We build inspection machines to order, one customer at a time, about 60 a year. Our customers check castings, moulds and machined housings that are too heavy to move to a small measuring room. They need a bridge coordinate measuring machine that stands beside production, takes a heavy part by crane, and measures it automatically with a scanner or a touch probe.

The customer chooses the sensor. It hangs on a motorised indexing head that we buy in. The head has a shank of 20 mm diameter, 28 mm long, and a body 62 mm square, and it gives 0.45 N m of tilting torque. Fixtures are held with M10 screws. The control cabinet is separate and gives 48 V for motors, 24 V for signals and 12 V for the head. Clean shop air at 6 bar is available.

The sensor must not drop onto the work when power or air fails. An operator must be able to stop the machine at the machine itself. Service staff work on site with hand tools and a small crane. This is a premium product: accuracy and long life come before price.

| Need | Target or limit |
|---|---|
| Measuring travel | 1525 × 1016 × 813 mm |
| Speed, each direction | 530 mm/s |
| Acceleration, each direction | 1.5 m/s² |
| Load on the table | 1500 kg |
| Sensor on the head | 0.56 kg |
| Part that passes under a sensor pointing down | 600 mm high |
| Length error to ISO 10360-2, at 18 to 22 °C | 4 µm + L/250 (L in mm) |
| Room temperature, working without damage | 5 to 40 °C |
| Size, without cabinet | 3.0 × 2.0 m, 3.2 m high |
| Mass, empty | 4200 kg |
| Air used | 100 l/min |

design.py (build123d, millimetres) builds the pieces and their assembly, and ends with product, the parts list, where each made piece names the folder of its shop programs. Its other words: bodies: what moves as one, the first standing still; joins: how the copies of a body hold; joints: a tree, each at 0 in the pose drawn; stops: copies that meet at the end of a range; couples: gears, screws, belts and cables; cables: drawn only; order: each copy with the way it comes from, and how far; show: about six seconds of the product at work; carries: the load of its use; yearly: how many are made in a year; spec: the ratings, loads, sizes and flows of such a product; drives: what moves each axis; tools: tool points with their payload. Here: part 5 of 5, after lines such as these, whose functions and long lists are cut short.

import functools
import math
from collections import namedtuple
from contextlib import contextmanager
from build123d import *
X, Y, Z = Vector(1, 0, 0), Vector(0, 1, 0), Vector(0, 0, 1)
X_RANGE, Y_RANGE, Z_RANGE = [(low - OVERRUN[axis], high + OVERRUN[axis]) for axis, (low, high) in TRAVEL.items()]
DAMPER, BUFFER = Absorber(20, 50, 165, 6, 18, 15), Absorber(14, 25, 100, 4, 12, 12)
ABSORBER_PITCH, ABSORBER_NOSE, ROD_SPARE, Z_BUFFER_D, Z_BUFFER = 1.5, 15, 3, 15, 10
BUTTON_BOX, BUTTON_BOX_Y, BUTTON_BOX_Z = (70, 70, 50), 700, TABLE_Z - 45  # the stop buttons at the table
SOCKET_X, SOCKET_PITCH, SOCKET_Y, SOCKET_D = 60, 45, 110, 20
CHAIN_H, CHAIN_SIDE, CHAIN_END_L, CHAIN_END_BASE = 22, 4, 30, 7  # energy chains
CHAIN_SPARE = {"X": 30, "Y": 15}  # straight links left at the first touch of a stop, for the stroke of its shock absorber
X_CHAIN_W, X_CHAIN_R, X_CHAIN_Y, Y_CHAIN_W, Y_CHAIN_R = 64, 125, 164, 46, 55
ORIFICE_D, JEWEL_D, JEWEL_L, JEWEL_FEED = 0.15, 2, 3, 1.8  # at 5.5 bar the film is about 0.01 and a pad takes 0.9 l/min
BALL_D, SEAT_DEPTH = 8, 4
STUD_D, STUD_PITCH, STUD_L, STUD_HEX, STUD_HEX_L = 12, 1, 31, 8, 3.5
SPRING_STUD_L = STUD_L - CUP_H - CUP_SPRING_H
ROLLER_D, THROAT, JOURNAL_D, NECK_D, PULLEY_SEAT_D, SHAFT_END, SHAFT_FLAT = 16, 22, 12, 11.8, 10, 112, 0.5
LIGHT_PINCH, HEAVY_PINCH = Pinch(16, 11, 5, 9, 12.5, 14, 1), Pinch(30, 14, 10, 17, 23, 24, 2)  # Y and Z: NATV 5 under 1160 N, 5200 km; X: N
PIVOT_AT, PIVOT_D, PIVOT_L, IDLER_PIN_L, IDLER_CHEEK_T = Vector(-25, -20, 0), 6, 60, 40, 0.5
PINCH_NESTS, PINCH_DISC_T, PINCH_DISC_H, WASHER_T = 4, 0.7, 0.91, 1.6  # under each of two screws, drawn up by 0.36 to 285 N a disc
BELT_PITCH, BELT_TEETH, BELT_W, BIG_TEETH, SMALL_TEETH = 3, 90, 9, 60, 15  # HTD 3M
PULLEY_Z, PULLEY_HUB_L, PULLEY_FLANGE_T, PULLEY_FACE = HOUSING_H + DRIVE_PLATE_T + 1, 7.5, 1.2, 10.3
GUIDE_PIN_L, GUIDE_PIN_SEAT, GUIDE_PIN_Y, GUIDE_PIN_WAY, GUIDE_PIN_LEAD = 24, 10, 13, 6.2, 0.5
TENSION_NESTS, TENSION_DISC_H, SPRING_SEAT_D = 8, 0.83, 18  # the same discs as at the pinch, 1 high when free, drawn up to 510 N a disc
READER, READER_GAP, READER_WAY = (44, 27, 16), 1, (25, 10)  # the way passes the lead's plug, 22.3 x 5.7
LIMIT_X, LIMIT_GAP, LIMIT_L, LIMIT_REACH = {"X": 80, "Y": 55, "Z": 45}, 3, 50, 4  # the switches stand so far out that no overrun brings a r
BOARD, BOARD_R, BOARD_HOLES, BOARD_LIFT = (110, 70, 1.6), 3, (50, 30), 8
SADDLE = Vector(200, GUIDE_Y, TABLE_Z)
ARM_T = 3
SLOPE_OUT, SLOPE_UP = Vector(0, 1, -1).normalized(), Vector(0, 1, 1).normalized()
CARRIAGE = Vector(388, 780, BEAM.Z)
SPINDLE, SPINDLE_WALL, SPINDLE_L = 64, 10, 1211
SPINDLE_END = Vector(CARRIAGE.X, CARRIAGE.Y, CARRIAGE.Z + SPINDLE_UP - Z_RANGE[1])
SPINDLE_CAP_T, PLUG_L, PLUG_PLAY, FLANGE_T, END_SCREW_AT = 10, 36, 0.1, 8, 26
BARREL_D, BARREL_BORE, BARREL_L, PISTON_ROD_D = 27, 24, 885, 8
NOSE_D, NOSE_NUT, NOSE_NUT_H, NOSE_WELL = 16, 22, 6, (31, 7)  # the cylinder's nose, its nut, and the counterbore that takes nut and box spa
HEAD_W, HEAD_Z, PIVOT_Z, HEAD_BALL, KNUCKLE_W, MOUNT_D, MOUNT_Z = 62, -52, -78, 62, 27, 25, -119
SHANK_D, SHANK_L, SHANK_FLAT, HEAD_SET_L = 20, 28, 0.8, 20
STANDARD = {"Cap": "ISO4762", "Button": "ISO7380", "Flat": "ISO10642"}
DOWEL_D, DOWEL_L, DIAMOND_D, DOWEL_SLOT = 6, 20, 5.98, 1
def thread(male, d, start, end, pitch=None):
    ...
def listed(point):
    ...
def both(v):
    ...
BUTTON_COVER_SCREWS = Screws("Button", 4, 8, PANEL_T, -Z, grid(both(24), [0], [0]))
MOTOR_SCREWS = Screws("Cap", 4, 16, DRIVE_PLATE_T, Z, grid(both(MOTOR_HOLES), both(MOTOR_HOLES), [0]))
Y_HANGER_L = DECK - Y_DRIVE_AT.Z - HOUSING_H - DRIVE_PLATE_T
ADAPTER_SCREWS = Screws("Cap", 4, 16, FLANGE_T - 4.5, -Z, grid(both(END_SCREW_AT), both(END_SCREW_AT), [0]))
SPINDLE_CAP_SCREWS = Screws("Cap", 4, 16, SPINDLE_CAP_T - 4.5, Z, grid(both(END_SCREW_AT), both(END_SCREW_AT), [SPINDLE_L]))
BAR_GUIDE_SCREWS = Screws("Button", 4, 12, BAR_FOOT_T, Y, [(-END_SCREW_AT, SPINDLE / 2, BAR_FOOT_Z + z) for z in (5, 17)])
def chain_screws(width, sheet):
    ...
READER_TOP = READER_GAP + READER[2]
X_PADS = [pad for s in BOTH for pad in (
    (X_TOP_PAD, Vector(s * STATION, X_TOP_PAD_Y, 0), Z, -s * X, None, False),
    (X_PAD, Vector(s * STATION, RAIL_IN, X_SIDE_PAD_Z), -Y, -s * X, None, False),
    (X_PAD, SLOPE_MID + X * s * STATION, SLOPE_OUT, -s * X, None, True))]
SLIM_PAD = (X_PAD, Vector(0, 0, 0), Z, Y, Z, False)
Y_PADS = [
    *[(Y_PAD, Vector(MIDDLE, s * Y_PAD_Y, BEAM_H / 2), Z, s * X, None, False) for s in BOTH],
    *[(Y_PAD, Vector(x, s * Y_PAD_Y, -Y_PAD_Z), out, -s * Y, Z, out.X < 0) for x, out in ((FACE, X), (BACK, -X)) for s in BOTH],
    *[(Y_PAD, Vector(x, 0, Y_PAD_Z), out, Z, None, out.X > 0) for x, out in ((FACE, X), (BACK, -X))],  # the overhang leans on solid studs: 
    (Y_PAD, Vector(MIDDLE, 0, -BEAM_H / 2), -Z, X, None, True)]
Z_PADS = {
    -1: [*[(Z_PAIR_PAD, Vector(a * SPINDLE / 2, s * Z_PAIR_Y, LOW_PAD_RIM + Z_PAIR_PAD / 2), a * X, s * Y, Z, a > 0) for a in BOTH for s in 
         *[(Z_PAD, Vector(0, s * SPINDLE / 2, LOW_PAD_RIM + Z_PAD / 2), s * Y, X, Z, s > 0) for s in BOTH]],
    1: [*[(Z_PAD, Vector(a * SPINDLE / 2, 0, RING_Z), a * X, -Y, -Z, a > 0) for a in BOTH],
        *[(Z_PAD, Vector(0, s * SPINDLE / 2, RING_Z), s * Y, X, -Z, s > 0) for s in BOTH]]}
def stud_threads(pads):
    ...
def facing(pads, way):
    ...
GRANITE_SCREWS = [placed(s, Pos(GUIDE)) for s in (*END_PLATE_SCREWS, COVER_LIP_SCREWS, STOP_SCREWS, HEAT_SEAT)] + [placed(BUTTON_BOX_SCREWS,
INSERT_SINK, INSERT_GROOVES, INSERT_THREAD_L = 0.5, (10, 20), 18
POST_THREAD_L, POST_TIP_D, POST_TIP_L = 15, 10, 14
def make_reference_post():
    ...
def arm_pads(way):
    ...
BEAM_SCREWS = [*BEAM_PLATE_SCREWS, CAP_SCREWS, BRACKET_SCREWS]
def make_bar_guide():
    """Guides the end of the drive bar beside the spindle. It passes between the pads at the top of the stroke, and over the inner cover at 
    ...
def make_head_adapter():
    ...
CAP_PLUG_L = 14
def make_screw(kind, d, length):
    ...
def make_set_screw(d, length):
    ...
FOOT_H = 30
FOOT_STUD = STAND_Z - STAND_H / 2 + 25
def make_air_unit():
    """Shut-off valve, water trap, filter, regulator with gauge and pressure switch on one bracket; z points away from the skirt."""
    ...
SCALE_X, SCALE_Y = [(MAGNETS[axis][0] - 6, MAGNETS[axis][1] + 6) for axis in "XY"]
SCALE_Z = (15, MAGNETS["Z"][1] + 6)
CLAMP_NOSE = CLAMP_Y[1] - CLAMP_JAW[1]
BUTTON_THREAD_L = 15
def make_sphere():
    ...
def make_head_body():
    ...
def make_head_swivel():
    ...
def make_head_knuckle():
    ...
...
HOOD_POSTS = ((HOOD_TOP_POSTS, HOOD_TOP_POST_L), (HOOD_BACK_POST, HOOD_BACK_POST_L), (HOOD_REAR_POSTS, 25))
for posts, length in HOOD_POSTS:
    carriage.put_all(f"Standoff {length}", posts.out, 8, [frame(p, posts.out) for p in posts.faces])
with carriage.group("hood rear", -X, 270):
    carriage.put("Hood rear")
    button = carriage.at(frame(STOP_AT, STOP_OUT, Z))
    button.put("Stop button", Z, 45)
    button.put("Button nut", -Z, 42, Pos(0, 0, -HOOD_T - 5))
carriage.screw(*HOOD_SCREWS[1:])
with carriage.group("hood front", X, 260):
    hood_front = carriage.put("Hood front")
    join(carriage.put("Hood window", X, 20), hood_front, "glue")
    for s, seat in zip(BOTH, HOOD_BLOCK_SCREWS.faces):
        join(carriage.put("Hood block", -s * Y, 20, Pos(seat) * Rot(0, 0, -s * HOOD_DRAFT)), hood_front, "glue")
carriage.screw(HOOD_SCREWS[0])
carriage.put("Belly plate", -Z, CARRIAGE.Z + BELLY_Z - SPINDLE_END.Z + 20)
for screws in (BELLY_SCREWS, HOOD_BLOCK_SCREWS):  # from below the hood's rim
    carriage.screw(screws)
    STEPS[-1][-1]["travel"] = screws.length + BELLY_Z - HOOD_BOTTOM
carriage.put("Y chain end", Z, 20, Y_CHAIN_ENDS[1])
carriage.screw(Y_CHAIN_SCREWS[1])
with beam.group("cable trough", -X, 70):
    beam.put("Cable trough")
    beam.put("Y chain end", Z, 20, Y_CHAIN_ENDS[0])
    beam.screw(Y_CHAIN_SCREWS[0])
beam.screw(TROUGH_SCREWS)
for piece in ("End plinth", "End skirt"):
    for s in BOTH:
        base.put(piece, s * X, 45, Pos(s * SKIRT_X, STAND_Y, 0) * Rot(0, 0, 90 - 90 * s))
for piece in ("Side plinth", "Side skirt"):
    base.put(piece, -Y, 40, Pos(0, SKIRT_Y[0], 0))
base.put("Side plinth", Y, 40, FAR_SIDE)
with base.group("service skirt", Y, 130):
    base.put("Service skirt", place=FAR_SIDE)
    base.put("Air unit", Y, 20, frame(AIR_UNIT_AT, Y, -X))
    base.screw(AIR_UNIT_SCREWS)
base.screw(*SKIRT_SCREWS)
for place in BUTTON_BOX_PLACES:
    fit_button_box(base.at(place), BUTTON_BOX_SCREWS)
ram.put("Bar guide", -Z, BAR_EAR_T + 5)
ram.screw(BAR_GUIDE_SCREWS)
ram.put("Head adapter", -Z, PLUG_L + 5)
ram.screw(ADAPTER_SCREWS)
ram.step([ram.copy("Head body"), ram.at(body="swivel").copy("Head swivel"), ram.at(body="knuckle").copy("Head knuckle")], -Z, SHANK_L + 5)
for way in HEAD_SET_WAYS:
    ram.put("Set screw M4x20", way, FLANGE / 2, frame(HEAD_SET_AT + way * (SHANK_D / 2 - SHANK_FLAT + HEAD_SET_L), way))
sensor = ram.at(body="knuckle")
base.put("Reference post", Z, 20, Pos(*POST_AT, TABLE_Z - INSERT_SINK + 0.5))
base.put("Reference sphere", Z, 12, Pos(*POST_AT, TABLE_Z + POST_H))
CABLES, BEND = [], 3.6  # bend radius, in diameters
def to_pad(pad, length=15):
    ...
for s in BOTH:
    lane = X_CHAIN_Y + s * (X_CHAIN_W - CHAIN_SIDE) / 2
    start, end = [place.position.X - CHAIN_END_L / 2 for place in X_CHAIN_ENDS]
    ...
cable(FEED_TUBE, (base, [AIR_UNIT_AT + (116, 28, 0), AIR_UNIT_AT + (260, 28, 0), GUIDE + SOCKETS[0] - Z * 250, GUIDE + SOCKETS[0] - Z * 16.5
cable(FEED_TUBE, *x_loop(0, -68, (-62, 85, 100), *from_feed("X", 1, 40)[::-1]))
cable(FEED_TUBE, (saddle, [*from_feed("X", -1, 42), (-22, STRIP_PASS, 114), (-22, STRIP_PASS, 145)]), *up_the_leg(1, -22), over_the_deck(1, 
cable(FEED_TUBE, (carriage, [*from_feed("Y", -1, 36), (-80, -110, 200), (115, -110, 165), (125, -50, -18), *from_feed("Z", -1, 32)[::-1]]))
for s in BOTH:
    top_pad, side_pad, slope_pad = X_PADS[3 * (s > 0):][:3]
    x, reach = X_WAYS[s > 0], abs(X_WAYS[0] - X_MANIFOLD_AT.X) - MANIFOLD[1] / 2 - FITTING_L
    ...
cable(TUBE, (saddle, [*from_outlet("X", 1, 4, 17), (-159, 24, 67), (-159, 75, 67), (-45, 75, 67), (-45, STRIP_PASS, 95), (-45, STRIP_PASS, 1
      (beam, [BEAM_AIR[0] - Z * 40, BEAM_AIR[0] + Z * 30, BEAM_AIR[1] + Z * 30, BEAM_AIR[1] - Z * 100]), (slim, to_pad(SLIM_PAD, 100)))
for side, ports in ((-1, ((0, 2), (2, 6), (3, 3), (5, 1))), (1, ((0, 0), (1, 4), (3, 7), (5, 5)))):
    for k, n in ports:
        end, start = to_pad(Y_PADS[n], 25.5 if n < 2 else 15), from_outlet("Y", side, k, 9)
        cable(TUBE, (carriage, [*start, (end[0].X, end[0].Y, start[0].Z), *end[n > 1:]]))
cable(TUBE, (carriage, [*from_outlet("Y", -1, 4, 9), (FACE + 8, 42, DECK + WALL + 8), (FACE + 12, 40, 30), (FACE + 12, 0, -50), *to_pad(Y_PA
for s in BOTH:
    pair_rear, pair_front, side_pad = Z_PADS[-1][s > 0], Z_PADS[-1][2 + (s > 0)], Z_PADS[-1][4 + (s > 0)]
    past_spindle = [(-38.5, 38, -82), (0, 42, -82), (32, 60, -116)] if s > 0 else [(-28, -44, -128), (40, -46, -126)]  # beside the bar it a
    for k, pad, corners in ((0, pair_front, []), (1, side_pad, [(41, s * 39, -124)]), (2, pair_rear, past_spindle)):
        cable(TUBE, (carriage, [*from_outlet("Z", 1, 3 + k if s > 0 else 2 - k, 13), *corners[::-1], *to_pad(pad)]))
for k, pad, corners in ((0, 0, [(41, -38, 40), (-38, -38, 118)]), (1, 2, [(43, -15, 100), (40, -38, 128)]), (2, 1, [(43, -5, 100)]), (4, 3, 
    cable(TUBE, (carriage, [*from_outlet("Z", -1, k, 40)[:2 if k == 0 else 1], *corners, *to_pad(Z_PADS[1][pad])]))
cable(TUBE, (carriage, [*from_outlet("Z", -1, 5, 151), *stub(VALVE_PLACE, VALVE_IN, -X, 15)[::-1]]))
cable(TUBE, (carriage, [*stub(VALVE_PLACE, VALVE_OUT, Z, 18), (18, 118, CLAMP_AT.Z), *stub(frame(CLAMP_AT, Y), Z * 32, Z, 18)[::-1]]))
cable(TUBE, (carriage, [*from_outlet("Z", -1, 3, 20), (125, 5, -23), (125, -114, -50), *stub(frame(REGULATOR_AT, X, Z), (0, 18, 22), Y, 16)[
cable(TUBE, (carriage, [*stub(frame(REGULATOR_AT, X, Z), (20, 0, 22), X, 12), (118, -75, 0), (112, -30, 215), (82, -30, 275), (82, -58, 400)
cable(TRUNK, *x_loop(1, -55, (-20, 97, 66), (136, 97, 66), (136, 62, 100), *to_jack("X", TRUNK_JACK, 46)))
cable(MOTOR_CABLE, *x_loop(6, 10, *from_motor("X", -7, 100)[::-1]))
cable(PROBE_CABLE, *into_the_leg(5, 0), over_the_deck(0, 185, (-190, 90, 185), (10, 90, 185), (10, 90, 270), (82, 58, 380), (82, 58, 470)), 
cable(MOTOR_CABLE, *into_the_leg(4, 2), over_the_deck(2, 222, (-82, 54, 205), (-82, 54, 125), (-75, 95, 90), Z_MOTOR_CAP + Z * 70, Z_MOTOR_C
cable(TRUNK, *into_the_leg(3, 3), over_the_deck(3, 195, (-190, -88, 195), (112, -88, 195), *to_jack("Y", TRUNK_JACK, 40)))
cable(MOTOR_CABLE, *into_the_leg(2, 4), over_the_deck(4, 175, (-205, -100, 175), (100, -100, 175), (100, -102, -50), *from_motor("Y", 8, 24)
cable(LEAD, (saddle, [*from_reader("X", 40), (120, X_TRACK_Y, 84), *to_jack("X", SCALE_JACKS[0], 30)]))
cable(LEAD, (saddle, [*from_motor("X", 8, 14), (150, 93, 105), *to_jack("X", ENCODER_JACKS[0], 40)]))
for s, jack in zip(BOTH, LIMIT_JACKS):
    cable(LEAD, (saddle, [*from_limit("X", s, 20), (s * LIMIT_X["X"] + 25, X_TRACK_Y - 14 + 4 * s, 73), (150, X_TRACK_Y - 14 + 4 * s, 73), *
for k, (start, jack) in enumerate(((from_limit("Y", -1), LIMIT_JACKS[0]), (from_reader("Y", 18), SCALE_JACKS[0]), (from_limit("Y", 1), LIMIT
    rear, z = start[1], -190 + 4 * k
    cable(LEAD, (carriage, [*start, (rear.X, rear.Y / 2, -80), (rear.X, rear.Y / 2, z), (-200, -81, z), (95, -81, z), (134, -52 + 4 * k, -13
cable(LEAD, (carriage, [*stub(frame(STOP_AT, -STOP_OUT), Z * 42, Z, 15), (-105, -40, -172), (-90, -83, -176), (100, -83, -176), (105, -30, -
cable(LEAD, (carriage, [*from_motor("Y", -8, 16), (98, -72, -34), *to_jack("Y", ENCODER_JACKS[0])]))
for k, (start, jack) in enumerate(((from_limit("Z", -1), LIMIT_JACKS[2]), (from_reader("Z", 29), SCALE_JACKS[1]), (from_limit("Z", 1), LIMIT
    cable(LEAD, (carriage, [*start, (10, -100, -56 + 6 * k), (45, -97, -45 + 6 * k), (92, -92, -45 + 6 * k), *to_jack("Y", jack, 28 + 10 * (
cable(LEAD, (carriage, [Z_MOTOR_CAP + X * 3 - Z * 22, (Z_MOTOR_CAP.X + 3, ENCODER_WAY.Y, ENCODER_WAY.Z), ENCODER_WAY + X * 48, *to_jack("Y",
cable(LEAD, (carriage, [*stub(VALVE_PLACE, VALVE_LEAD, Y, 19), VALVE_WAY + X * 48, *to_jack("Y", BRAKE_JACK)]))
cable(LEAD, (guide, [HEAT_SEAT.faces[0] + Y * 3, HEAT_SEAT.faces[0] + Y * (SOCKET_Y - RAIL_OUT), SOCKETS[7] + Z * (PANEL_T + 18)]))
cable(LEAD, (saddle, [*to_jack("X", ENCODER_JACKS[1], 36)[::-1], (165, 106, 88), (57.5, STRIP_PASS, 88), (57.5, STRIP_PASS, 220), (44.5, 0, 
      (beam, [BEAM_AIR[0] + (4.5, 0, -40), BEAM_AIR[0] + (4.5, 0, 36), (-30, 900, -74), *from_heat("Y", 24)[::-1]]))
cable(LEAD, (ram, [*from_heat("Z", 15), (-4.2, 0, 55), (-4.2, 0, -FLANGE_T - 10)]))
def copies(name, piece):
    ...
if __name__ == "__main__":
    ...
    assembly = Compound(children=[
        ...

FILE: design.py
        *copies("Air unit", make_air_unit()),  # Air unit
        *copies("Bar guide", make_bar_guide()),  # Bar guide
        *copies("Head adapter", make_head_adapter()),  # Head adapter
        *copies("Head body", make_head_body()),  # Head body
        *copies("Head swivel", make_head_swivel()),  # Head swivel
        *copies("Head knuckle", make_head_knuckle()),  # Head knuckle
        *copies("Set screw M4x20", make_set_screw(4, HEAD_SET_L)),  # Set screw M4x20
        *copies("Scanner", make_scanner()),  # Scanner
        *copies("Scanner cover", make_scanner_cover()),  # Scanner cover
        *copies("Reference post", make_reference_post()),  # Reference post
        *copies("Reference sphere", make_sphere()),  # Reference sphere
        *copies("Button screw M4x10", make_screw("Button", 4, 10)),  # Button screw M4x10
        *copies("Button screw M4x12", make_screw("Button", 4, 12)),  # Button screw M4x12
        *copies("Button screw M4x8", make_screw("Button", 4, 8)),  # Button screw M4x8
        *copies("Button screw M5x10", make_screw("Button", 5, 10)),  # Button screw M5x10
        *copies("Button screw M5x12", make_screw("Button", 5, 12)),  # Button screw M5x12
        *copies("Button screw M5x16", make_screw("Button", 5, 16)),  # Button screw M5x16
        *copies("Button screw M5x8", make_screw("Button", 5, 8)),  # Button screw M5x8
        *copies("Button screw M6x12", make_screw("Button", 6, 12)),  # Button screw M6x12
        *copies("Button screw M6x16", make_screw("Button", 6, 16)),  # Button screw M6x16
        *copies("Cap screw M10x45", make_screw("Cap", 10, 45)),  # Cap screw M10x45
        *copies("Cap screw M3x20", make_screw("Cap", 3, 20)),  # Cap screw M3x20
        *copies("Cap screw M3x25", make_screw("Cap", 3, 25)),  # Cap screw M3x25
        *copies("Cap screw M3x35", make_screw("Cap", 3, 35)),  # Cap screw M3x35
        *copies("Cap screw M3x6", make_screw("Cap", 3, 6)),  # Cap screw M3x6
        *copies("Cap screw M4x16", make_screw("Cap", 4, 16)),  # Cap screw M4x16
        *copies("Cap screw M4x20", make_screw("Cap", 4, 20)),  # Cap screw M4x20
        *copies("Cap screw M5x16", make_screw("Cap", 5, 16)),  # Cap screw M5x16
        *copies("Cap screw M5x20", make_screw("Cap", 5, 20)),  # Cap screw M5x20
        *copies("Cap screw M5x25", make_screw("Cap", 5, 25)),  # Cap screw M5x25
        *copies("Cap screw M5x60", make_screw("Cap", 5, 60)),  # Cap screw M5x60
        *copies("Cap screw M6x12", make_screw("Cap", 6, 12)),  # Cap screw M6x12
        *copies("Cap screw M6x25", make_screw("Cap", 6, 25)),  # Cap screw M6x25
        *copies("Cap screw M6x35", make_screw("Cap", 6, 35)),  # Cap screw M6x35
        *copies("Cap screw M6x45", make_screw("Cap", 6, 45)),  # Cap screw M6x45
        *copies("Cap screw M6x50", make_screw("Cap", 6, 50)),  # Cap screw M6x50
        *copies("Cap screw M8x20", make_screw("Cap", 8, 20)),  # Cap screw M8x20
        *copies("Cap screw M8x25", make_screw("Cap", 8, 25)),  # Cap screw M8x25
        *copies("Cap screw M8x55", make_screw("Cap", 8, 55)),  # Cap screw M8x55
        *copies("Flat screw M5x16", make_screw("Flat", 5, 16)),  # Flat screw M5x16
        *copies("Flat screw M6x20", make_screw("Flat", 6, 20)),  # Flat screw M6x20
    ])


# ---------------------------------------------------------------- product
ALLOY, SHEET_ALLOY, STEEL_SHEET, TUBE_STEEL = "aluminium 6061-T6", "aluminium 5052-H32", "steel DC01", "mild steel S235"
WHITE, GREY, BLACK, YELLOW = "#e6e9ef paint", "#d2dade paint", "#111111 paint", "#ffd700 paint"
MADE = {
    (TUBE_STEEL, BLACK): ["Cross rail", "Side rail", "Corner post", "Isolator seat", "Foot plate"],
    (TUBE_STEEL, "zinc steel"): ["Clamp bar"],
    (STEEL_SHEET, WHITE): ["Side skirt", "Service skirt", "End skirt"],
    (STEEL_SHEET, BLACK): ["Side plinth", "End plinth"],
    (STEEL_SHEET, GREY): ["Inner cover", "Outer cover", "End box"],
    (SHEET_ALLOY, WHITE): ["Inner leg shell", "Outer leg shell", "Leg floor", "Hatch", "Belly plate", "Cable trough", "Trough bracket", "Y cable arm"],
    (SHEET_ALLOY, "aluminium"): ["Tower", "X cable arm", "Strip clamp"],
    (ALLOY, WHITE): ["Slim leg", "Slim leg foot", "Leg head"],
    (ALLOY, "aluminium"): ["Guide end plate", "Stop block", "Saddle plate", "Inner arm", "Outer arm", "Slim leg head", "Top plate", "Bottom plate", "Front plate", "Rear plate", "Upper ring", "Lower ring",
                           "X drive plate", "Y drive plate", "Z drive plate", "Drive housing", "Reader spacer", "Reader post", "Manifold", "Tower cap", "Spindle cap", "Cross wall", "Strip bar"],
    (ALLOY, "#141414 aluminium"): ["Air pad 90", "Air pad 80", "Air pad 60", "Air pad 40", "Air pad 30", "Beam end plate", "Tension plate", "Bar guide", "Head adapter"],
    ("stainless steel 303", "stainless steel"): ["Table insert", "Pad stud", "Spring stud", "Spring cup", "Pulley spacer"],
    ("steel C45", "blackened steel"): ["Pinch lever", "X pinch lever", "Bar anchor", "Sliding anchor", "Clamp body", "Reference post"],
    ("bearing steel 100Cr6", "steel"): ["Roller shaft"],
    ("stainless spring steel 301", "#3b3a33 steel"): ["X drive bar", "Y drive band", "Z drive bar"],  # they need no oil, and run dry
    ("PA12", YELLOW): ["Beam cap", "Band cover"],
    ("PA12", "black plastic"): ["Belt guard"],
    ("ABS", "#e6e9ef plastic"): ["Hood front", "Hood rear", "Hood block"],
    ("acrylic", "#2c383e plastic"): ["Hood window"],
    ("fabric", "black fabric"): ["Dust strip"],
    ("FR4", "green"): ["Junction board"],
}
PIECES = {name: {"folder": name.lower().replace(" ", "_"), "material": material, "finish": finish} for (material, finish), names in MADE.items() for name in names}
for name, threads in {
    "Pad stud": [thread(True, STUD_D, Z * 0, Z * STUD_L, STUD_PITCH)],
    "Spring stud": [thread(True, STUD_D, Z * 0, Z * SPRING_STUD_L, STUD_PITCH)],
    "Saddle plate": stud_threads(facing(X_PADS, Z)),
    "Inner arm": stud_threads(arm_pads(-Y)),
    "Outer arm": stud_threads(arm_pads(SLOPE_OUT)),
    "Slim leg foot": stud_threads([SLIM_PAD]),
    "Top plate": stud_threads(facing(Y_PADS, Z)),
    "Bottom plate": stud_threads(facing(Y_PADS, -Z)),
    "Front plate": stud_threads(facing(Y_PADS, X)),
    "Rear plate": stud_threads(facing(Y_PADS, -X)),
    "Lower ring": stud_threads(Z_PADS[-1]),
    "Upper ring": stud_threads(Z_PADS[1]),
    "Table insert": [thread(False, 10, Z * 0, Z * -INSERT_THREAD_L)],
    "Reference post": [thread(True, 10, Z * -3, Z * -POST_THREAD_L)],
}.items():
    PIECES[name]["threads"] = threads


def bought(name, what, material, finish, grams, *threads, **more):
    PIECES[name] = {"bought": what, "material": material, "finish": finish, "grams": grams, **({"threads": list(threads)} if threads else {}), **more}


def stem(d, length, pitch=None):
    return thread(True, d, Z * 0, Z * -length, pitch)


for name, (kind, d, length) in SCREW_SIZES.items():
    PIECES[name] = {"bought": f"{STANDARD[kind]} M{d}x{length}"}
for name, what in {"Foot nut": "ISO4032 M20", "Lock nut": "ISO4035 M12x1", "Switch nut": "ISO4035 M8x1", "Rod nut": "ISO4035 M8", "Damper nut": "ISO4035 M20x1.5", "Buffer nut": "ISO4035 M14x1.5", "Washer": "ISO7089 M6", "Ball": f"BALL {BALL_D}", "Dowel": f"ISO2338 {DOWEL_D}x{DOWEL_L}", "Limit magnet": "MAGNET 6x2",
                   "Bearing outer ring": "BEARING 6201", "Bearing inner ring": "BEARING 6201", "Tail bearing outer ring": "BEARING 6000", "Tail bearing inner ring": "BEARING 6000",
                   "Set screw M5x10": "ISO4026 M5x10", "Set screw M4x20": "ISO4026 M4x20", "Set screw M3x4": "ISO4026 M3x4"}.items():
    PIECES[name] = {"bought": what}
bought("Granite", "lapped granite table 2050 x 1640 x 335 with dovetail rail, grade 00", "granite", "#57584f plastic", 3290000, *[t for s in GRANITE_SCREWS for t in s.threads()])
bought("Beam", "ground alumina guide beam 220 x 120 x 1680, hollow, with bonded inserts and dowel bushes", "alumina ceramic", "#f4f2ee plastic", 56000, *[t for s in BEAM_SCREWS for t in s.threads()])
RAM = f"ground alumina spindle {SPINDLE} square x {SPINDLE_L}, hollow, with bonded inserts and plugs, lapped"
bought("Spindle", RAM, "alumina ceramic", "#f4f2ee plastic", 10000, *ADAPTER_SCREWS.threads(), *SPINDLE_CAP_SCREWS.threads(), *BAR_GUIDE_SCREWS.threads())
bought("Spindle plug", RAM, "epoxy", "dark grey plastic", 1)
bought("Levelling foot", "machine levelling foot M20, base 120, 2500 kg", "steel", "zinc steel", 1500, thread(True, 20, Z * FOOT_H, Z * FOOT_STUD))
bought("Isolator", "elastomer vibration isolator 120 x 75 under 700 kg, 1350 N/mm, stud M16, 1800 kg", "steel and rubber", "black rubber", 2000, stem(16, 14))
bought("Air unit", "air service unit G1/4: shut-off valve, water trap, coalescing filter, regulator 5.5 bar, gauge, pressure switch 24 V", "aluminium", "grey paint", 1100, *[thread(False, 5, X * x, X * x + Z * 12) for x in both(50)])
bought("Air regulator", "precision relieving air regulator 0.1 to 8 bar, set to 3 bar, with push-in ports for 4 mm tube", "aluminium", "grey paint", 140, *[thread(False, 4, X * x, X * x + Z * 9) for x in both(12)])
bought("Brake valve", "3/2 solenoid valve, normally closed, 24 V 2 W, 8 bar, push-in ports for 4 mm tube, lead with keyed plug", "aluminium", "black paint", 55)
bought("Socket", "keyed push-pull panel socket M20, insert of 4 poles at 10 A or 30 poles at 2 A", "brass", "nickel", 45, stem(SOCKET_D, 18, 1.5))
bought("Air union", "push-in bulkhead union M20 for 8 mm tube", "brass", "nickel", 45, stem(SOCKET_D, 18, 1.5))
bought("Socket nut", "panel nut M20 x 1.5", "brass", "nickel", 8, thread(False, SOCKET_D, Z * 0, Z * 4, 1.5))
for axis, span in (("X", SCALE_X), ("Y", SCALE_Y), ("Z", SCALE_Z)):
    bought(f"{axis} scale", f"self-adhesive gold tape scale, 20 micron pitch, with reference mark, {span[1] - span[0]:.0f} long", "steel", "#6b5d33 steel", round((span[1] - span[0]) / 105))
bought("Readhead", "optical readhead 5 V 0.6 W, 0.5 micron, RS422, lead with keyed plug", "zinc", "black paint", 45, *[thread(False, 3, (x, 0, READER_TOP), (x, 0, READER_TOP - 10)) for x in both(16)])
bought("Limit switch", "magnetic proximity limit switch M8 x 50, 24 V, normally closed, lead with keyed plug", "brass", "nickel", 18, thread(True, 8, Z * 0, Z * LIMIT_L, 1))
MOTOR = "DC servo motor 48 V 100 W, 0.32 N m at 3000 rpm, 0.9 N m peak, with 500-line encoder"
bought("Servo motor", MOTOR, "steel", "black paint", 950, *MOTOR_SCREWS.threads())
bought("Motor shaft", MOTOR, "steel", "steel", 20)
bought("Big pulley", "timing pulley HTD 3M, 60 teeth, 9 mm belt, bore 10", "aluminium 6061", "aluminium", 99, thread(False, 5, (5, 0, PULLEY_HUB_L / 2), (16.5, 0, PULLEY_HUB_L / 2)))
bought("Small pulley", "timing pulley HTD 3M, 15 teeth, 9 mm belt, bore 6", "aluminium 6061", "aluminium", 6, thread(False, 3, (3, 0, PULLEY_HUB_L / 2), (7, 0, PULLEY_HUB_L / 2)))
bought("Belt", "timing belt round-tooth 3 mm, 9 wide, endless, 270 long, 90 teeth", "rubber", "black rubber", 5, flexible=True)
TRACK_ROLLER, X_TRACK_ROLLER = "yoke-type needle track roller NATV 5, 5 x 16 x 12, 4700 N", "yoke-type needle track roller NATV 10, 10 x 30 x 15, 8500 N"
bought("Track roller ring", TRACK_ROLLER, "bearing steel", "steel", 4)
bought("Track roller", TRACK_ROLLER, "bearing steel", "steel", 11)
bought("X track roller ring", X_TRACK_ROLLER, "bearing steel", "steel", 19)
bought("X track roller", X_TRACK_ROLLER, "bearing steel", "steel", 52)
for name, pinch, grams in (("Roller pin", LIGHT_PINCH, 6), ("X roller pin", HEAVY_PINCH, 24)):
    bought(name, f"hardened dowel pin {pinch.pin} m6 x {IDLER_PIN_L}, steel, ISO 8734", "bearing steel", "steel", grams)
bought("Pivot pin", f"hardened dowel pin {PIVOT_D} m6 x {PIVOT_L}, steel, ISO 8734", "bearing steel", "steel", 13)
bought("Diamond pin", f"hardened diamond locating pin {DOWEL_D} x {DOWEL_L}, shank m6, head {DIAMOND_D}", "bearing steel", "steel", 3.5)
bought("Guide pin", f"hardened dowel pin {DOWEL_D} m6 x {GUIDE_PIN_L}, steel, ISO 8734", "bearing steel", "steel", 5)
bought("Large washer", f"large washer ISO7093 M6, {SPRING_SEAT_D} x {WASHER_T}, hardened to 300 HV", "steel", "zinc steel", 2.8)
for name in ("Pinch spring", "Anchor spring"):
    bought(name, "disc spring DIN 2093 A, 12.5 x 6.2 x 0.7, 660 N", "spring steel 51CrV4", "blackened steel", 0.5, flexible=True)
bought("Pad spring", "disc spring DIN 2093 A, 10 x 5.2 x 0.5, 325 N", "spring steel 51CrV4", "blackened steel", 0.2, flexible=True)
bought("Light pad spring", "disc spring DIN 2093 B, 10 x 5.2 x 0.4, 209 N", "spring steel 51CrV4", "blackened steel", 0.2, flexible=True)
bought("Orifice", f"press-in jewel orifice {JEWEL_D} x {JEWEL_L}, bore {ORIFICE_D}", "brass", "brass", 0.1)
bought("Tube fitting", "push-in fitting M5 for 4 mm tube", "brass", "nickel", 3, stem(5, 4))
bought("Pad elbow", "push-in swivel elbow M5 for 4 mm tube", "brass", "nickel", 4, stem(5, 4))
bought("Feed elbow", "push-in swivel elbow M10 x 1 for 8 mm tube", "brass", "nickel", 20, stem(10, 6, 1))
bought("Port plug", "sealing plug M5", "brass", "nickel", 2, stem(5, 4))
bought("End plug", "sealing plug M10 x 1", "brass", "nickel", 7, stem(10, 6, 1))
for name, d, length in (("Board standoff", 3, BOARD_LIFT), *[(f"Standoff {length}", 4, length) for _, length in HOOD_POSTS]):
    bought(name, f"hexagon standoff M{d} x {length}, male and female", "brass", "nickel", round(length * d / 12, 1), stem(d, 6), thread(False, d, Z * length, Z * (length - min(length - 1, 9))))
bought("Hanger", f"spacer sleeve 10 x 5.3 x {Y_HANGER_L:.0f}", "aluminium", "aluminium", 5)
for name, unit, joules, grams in (("Damper", DAMPER, 60, 300), ("Buffer", BUFFER, 20, 100)):
    bought(name, f"self-compensating hydraulic shock absorber M{unit.d} x {ABSORBER_PITCH}, stroke {unit.stroke}, {joules} J", "steel", "blackened steel", grams,
           thread(True, unit.d, Z * (ABSORBER_NOSE - unit.body), Z * ABSORBER_NOSE, ABSORBER_PITCH))
for axis, width, radius, span, grams in (("X", X_CHAIN_W, X_CHAIN_R, X_RANGE, 23), ("Y", Y_CHAIN_W, Y_CHAIN_R, Y_RANGE, 18)):
    length = round((span[1] - span[0]) / 2 + math.pi * radius + 2 * CHAIN_SPARE[axis], -1)
    bought(f"{axis} chain end", f"end bracket of an energy chain {width} x {CHAIN_H}, bend radius {radius}, sold with its {length:.0f} of links", "PA6-GF30", "black plastic", grams,
           *[thread(False, 4, p, p + Z * CHAIN_END_BASE) for p in chain_screws(width, ARM_T).faces])
bought("Z buffer", f"rubber stop buffer {Z_BUFFER_D} x {Z_BUFFER}, stud M4", "rubber", "black rubber", 4, stem(4, 6))
bought("Lead grommet", f"split oval rubber grommet {READER_WAY[0]} x {READER_WAY[1]} for a 3 mm lead", "rubber", "black rubber", 4)
bought("Hole plug", "ribbed push-in plug 20", "PA6", "white plastic", 3)
bought("Access plug", "snap-in blanking plug 50, for a wall of 4", "PA6", "white plastic", 5)
bought("Brake lining", "moulded friction lining 16 x 20 x 1.5, friction 0.35 on steel", "phenolic", "brown plastic", 1)
CLAMP = "spring-applied brake thruster, bore 42, nose M16 x 1.5, lined plunger, 550 N, air releases it above 4 bar"
bought("Clamp cylinder", CLAMP, "steel", "zinc steel", 260, stem(16, CLAMP_NOSE, 1.5))
bought("Clamp plunger", CLAMP, "steel", "steel", 20)
BALANCE = "low-friction air cylinder, bore 24, stroke 840, 122 N pull at 3 bar"
bought("Balance cylinder", BALANCE, "aluminium", "aluminium", 420, thread(True, NOSE_D, Z * 0, Z * (CAP_PLUG_L + SPINDLE_CAP_T), 1.5))
bought("Balance rod", BALANCE, "stainless steel", "stainless steel", 380, thread(True, PISTON_ROD_D, Z * -12, Z * 10))
bought("Nose nut", f"cylinder mounting nut M{NOSE_D} x 1.5, {NOSE_NUT} across flats", "steel", "zinc steel", 10, thread(False, NOSE_D, Z * 0, Z * NOSE_NUT_H, 1.5))
bought("Swivel bearing", "spherical plain bearing GE 8, 8 x 16 x 8", "bearing steel", "steel", 7)
bought("Stop button", "emergency stop button 22 mm, flat latching mushroom 42, two normally closed contacts, 24 V", "PA6", "#9c2a18 plastic", 45, stem(22, 15, 1.5))
bought("Button nut", "panel nut M22 x 1.5", "PA6", "black plastic", 2, thread(False, 22, Z * 0, Z * 5, 1.5))
bought("Button box", "yellow box 70 x 70 x 50 for one 22 mm button, with its nut, two ears, two M4 bushes in the back and plug M12", "PA6", "#ffd700 plastic", 90,
       thread(False, 22, Z * BUTTON_BOX[2], Z * (BUTTON_BOX[2] - BUTTON_THREAD_L), 1.5), *BUTTON_COVER_SCREWS.threads())
bought("Temperature sensor", "platinum temperature sensor Pt100 in a flat block 16 x 8 x 5, calibrated to 0.05 K, with 3 mm lead", "aluminium", "aluminium", 3)
bought("Granite sensor", "screw-in platinum temperature sensor Pt100, M6 x 12, calibrated to 0.05 K, with 3 mm lead", "stainless steel", "stainless steel", 4, stem(6, 12))
HEAD = "motorised indexing probe head, two geared servo actuators, 720 positions, 0.45 N m, 12 V"
bought("Head body", HEAD, "aluminium", "black paint", 400)
bought("Head swivel", HEAD, "aluminium", "black paint", 170)
bought("Head knuckle", HEAD, "steel", "stainless steel", 80, thread(False, 16, Z * MOUNT_Z, Z * (MOUNT_Z + 12), 1))
SENSOR = "laser line scanner, class 2, 12 V 5 W, supplied through the head's coupling"
bought("Scanner", SENSOR, "aluminium", WHITE, 340, thread(True, 16, Z * MOUNT_Z, Z * (MOUNT_Z + 10), 1))
bought("Scanner cover", SENSOR, "ABS", YELLOW, 30)
bought("Reference sphere", "ceramic calibration sphere 25 on a stem M6", "alumina ceramic", "white plastic", 40, stem(6, 8))

AXES = (("X", "frame", "bridge", X, X_RANGE, SADDLE, x_bar), ("Y", "bridge", "carriage", Y, Y_RANGE, CARRIAGE, y_band), ("Z", "carriage", "spindle", Z, Z_RANGE, CARRIAGE, z_bar))
PIVOT = SPINDLE_END + Z * PIVOT_Z
DRIVE_GAIN = 0.95 * BIG_TEETH / SMALL_TEETH / (ROLLER_D / 2000)  # newtons at the bar for each N m of the motor

PAD_FLOW = {"of": "air", "bar": 5.5, "in": listed(slim.point(to_pad(SLIM_PAD, -2)[0])), "out": listed(slim.point(Z * JEWEL_L / 2)), "bore": ORIFICE_D}

product = {
    "name": "Bridge coordinate measuring machine 15.10.8",
    "yearly": 60,
    "pieces": PIECES,
    "bodies": BODIES,
    "joins": JOINS,

    # Z has its whole stroke; the controller keeps the head and its sensor off the table and the work. A and B lock every 7.5 degrees
    "joints": [
        *[{"name": axis, "type": "slide", "on": on, "moves": moves, "at": listed(at), "axis": listed(way), "range": list(span)} for axis, on, moves, way, span, at, _ in AXES],
        {"name": "B", "type": "hinge", "on": "spindle", "moves": "swivel", "at": listed(PIVOT), "axis": [0, 0, 1], "range": [-180, 180]},
        {"name": "A", "type": "hinge", "on": "swivel", "moves": "knuckle", "at": listed(PIVOT), "axis": [0, -1, 0], "range": [0, 105]},
        *[{"name": f"{axis} {wheel}", "type": "hinge", "on": drive["on"], "moves": f"{axis} {wheel}", "at": listed(at), "axis": drive["axis"]} for axis, drive in DRIVE_PARTS.items() for wheel, at in drive["at"].items()],
    ],
    "stops": [
        {"joint": "X", "at": X_RANGE[0], "between": ["Saddle plate-1", "Damper-1"]},
        {"joint": "X", "at": X_RANGE[1], "between": ["Saddle plate-1", "Damper-2"]},
        {"joint": "Y", "at": Y_RANGE[0], "between": ["Rear plate-1", "Buffer-1"]},
        {"joint": "Y", "at": Y_RANGE[1], "between": ["Rear plate-1", "Buffer-2"]},
        {"joint": "Z", "at": Z_RANGE[0], "between": ["Spindle cap-1", "Z buffer-1"]},
        {"joint": "Z", "at": Z_RANGE[1], "between": ["Spindle cap-1", "Z buffer-3"]},
    ],
    "couples": [couple for axis, *_, bar in AXES for drive in [DRIVE_PARTS[axis]] for couple in (
        {"follows": f"{axis} roller", "drive": axis, "between": [drive["shaft"], bar], "friction": True},
        {"follows": f"{axis} idler", "drive": axis, "between": [drive["wheel"], bar], "friction": True},
        {"follows": f"{axis} rotor", "drive": f"{axis} roller", "between": drive["pulleys"][::-1], "belt": drive["belt"]})],
    # On the dry bars, at a friction of 0.15, the X roller slips at 350 N and the others at 175; the amplifiers are limited to 310 and 160. At 1.5 m/s2 X needs 220 N, Y 60 and Z 20.
    "drives": [
        *[{"joint": axis, "by": DRIVE_PARTS[axis]["motor"], "rated": round(0.32 * DRIVE_GAIN), "peak": peak, "speed": 530, "brake": axis == "Z"} for axis, peak in (("X", 310), ("Y", 160), ("Z", 160))],
        {"joint": "B", "by": ["Head body-1", "Head swivel-1"], "rated": 0.45, "peak": 0.45, "speed": 45, "brake": True},
        {"joint": "A", "by": ["Head swivel-1", "Head knuckle-1"], "rated": 0.45, "peak": 0.45, "speed": 45, "brake": True},
    ],
    "tools": [{"on": "Head knuckle-1", "at": listed(SPINDLE_END + Z * MOUNT_Z), "payload_kg": 0.19}],  # with the scanner's 0.37, a sensor of 0.56; the 0.19 is counted at the coupling, and further out would overload A
    # Rails, all from the controller's cabinet through the sockets under the outer guide cover:
    # 48 V, 8 A peak for each motor: three servo amplifiers; sockets 7 (X), 3 (Y) and 5 (Z), 2 x 1 mm2 shielded, straight to the motors.
    # 24 V, 1 A: sockets 2 (saddle board) and 4 (carriage board), 30 cores each. Each board makes 5 V, 0.5 A for its readheads and motor encoders,
    #   and feeds its limit switches; their signals go back by the same trunk to the counters and limit inputs.
    # 12 V, 1.5 A: head controller and scanner interface; socket 6, by the loop in the tower and down the spindle to the head's two motors, encoders and the scanner.
    # Stop chain, 24 V, in series: the button on the hood (carriage board, socket 4), the air unit's pressure switch (its own plug), the head's overload contact (socket 6),
    #   the four buttons at the table (each its own plug), and those on cabinet and joystick box. A limit switch or a servo fault opens it too, until it is reset.
    #   It holds the contactor of the 48 V rail, whose back contacts put a braking resistor across each motor.
    # Temperature: granite by socket 8, beam by the saddle board and socket 2, spindle by spare cores of the probe cable and socket 6; the part's own sensor plugs into the cabinet.
    # Brake output, 24 V, 0.1 A, from the same contactor: socket 4, carriage board, brake valve. Dead, the valve vents the Z clamp, which stops the spindle from 530 mm/s within 20.
    # Air, 5.5 bar, 25 l/min, and 50 more while Z rises, by 8 mm tube that loses 0.1 bar: air unit, union 1, X, Y and Z manifolds, 26 pads, the brake valve and the counterbalance's regulator.
    #   The clamp also shuts under 4 bar, before the counterbalance fades.
    "cables": CABLES,
    "order": STEPS[0],
    "carries": [{"on": ["Granite-1"], "newtons": 15000}],
    "spec": {"grams": 3700000, "size": [2664, 1908, 2866], "volts": 48, "watts": 350, "flows": [PAD_FLOW]},
    "show": [
        {"move": {"Z": -120}, "seconds": 0.6},
        {"move": {"Z": 200, "X": 330, "Y": -420}, "seconds": 1},
        {"move": {"Z": -260, "A": 45, "B": -90}, "seconds": 1},
        {"move": {"X": -900}, "seconds": 2.4, "steady": True},
        {"move": {"Y": 420, "Z": 300, "A": 90, "B": 90}, "seconds": 1.6},
        {"move": {"X": 0, "Y": 0, "Z": 0, "A": 0, "B": 0}, "seconds": 1.8},
    ],
}
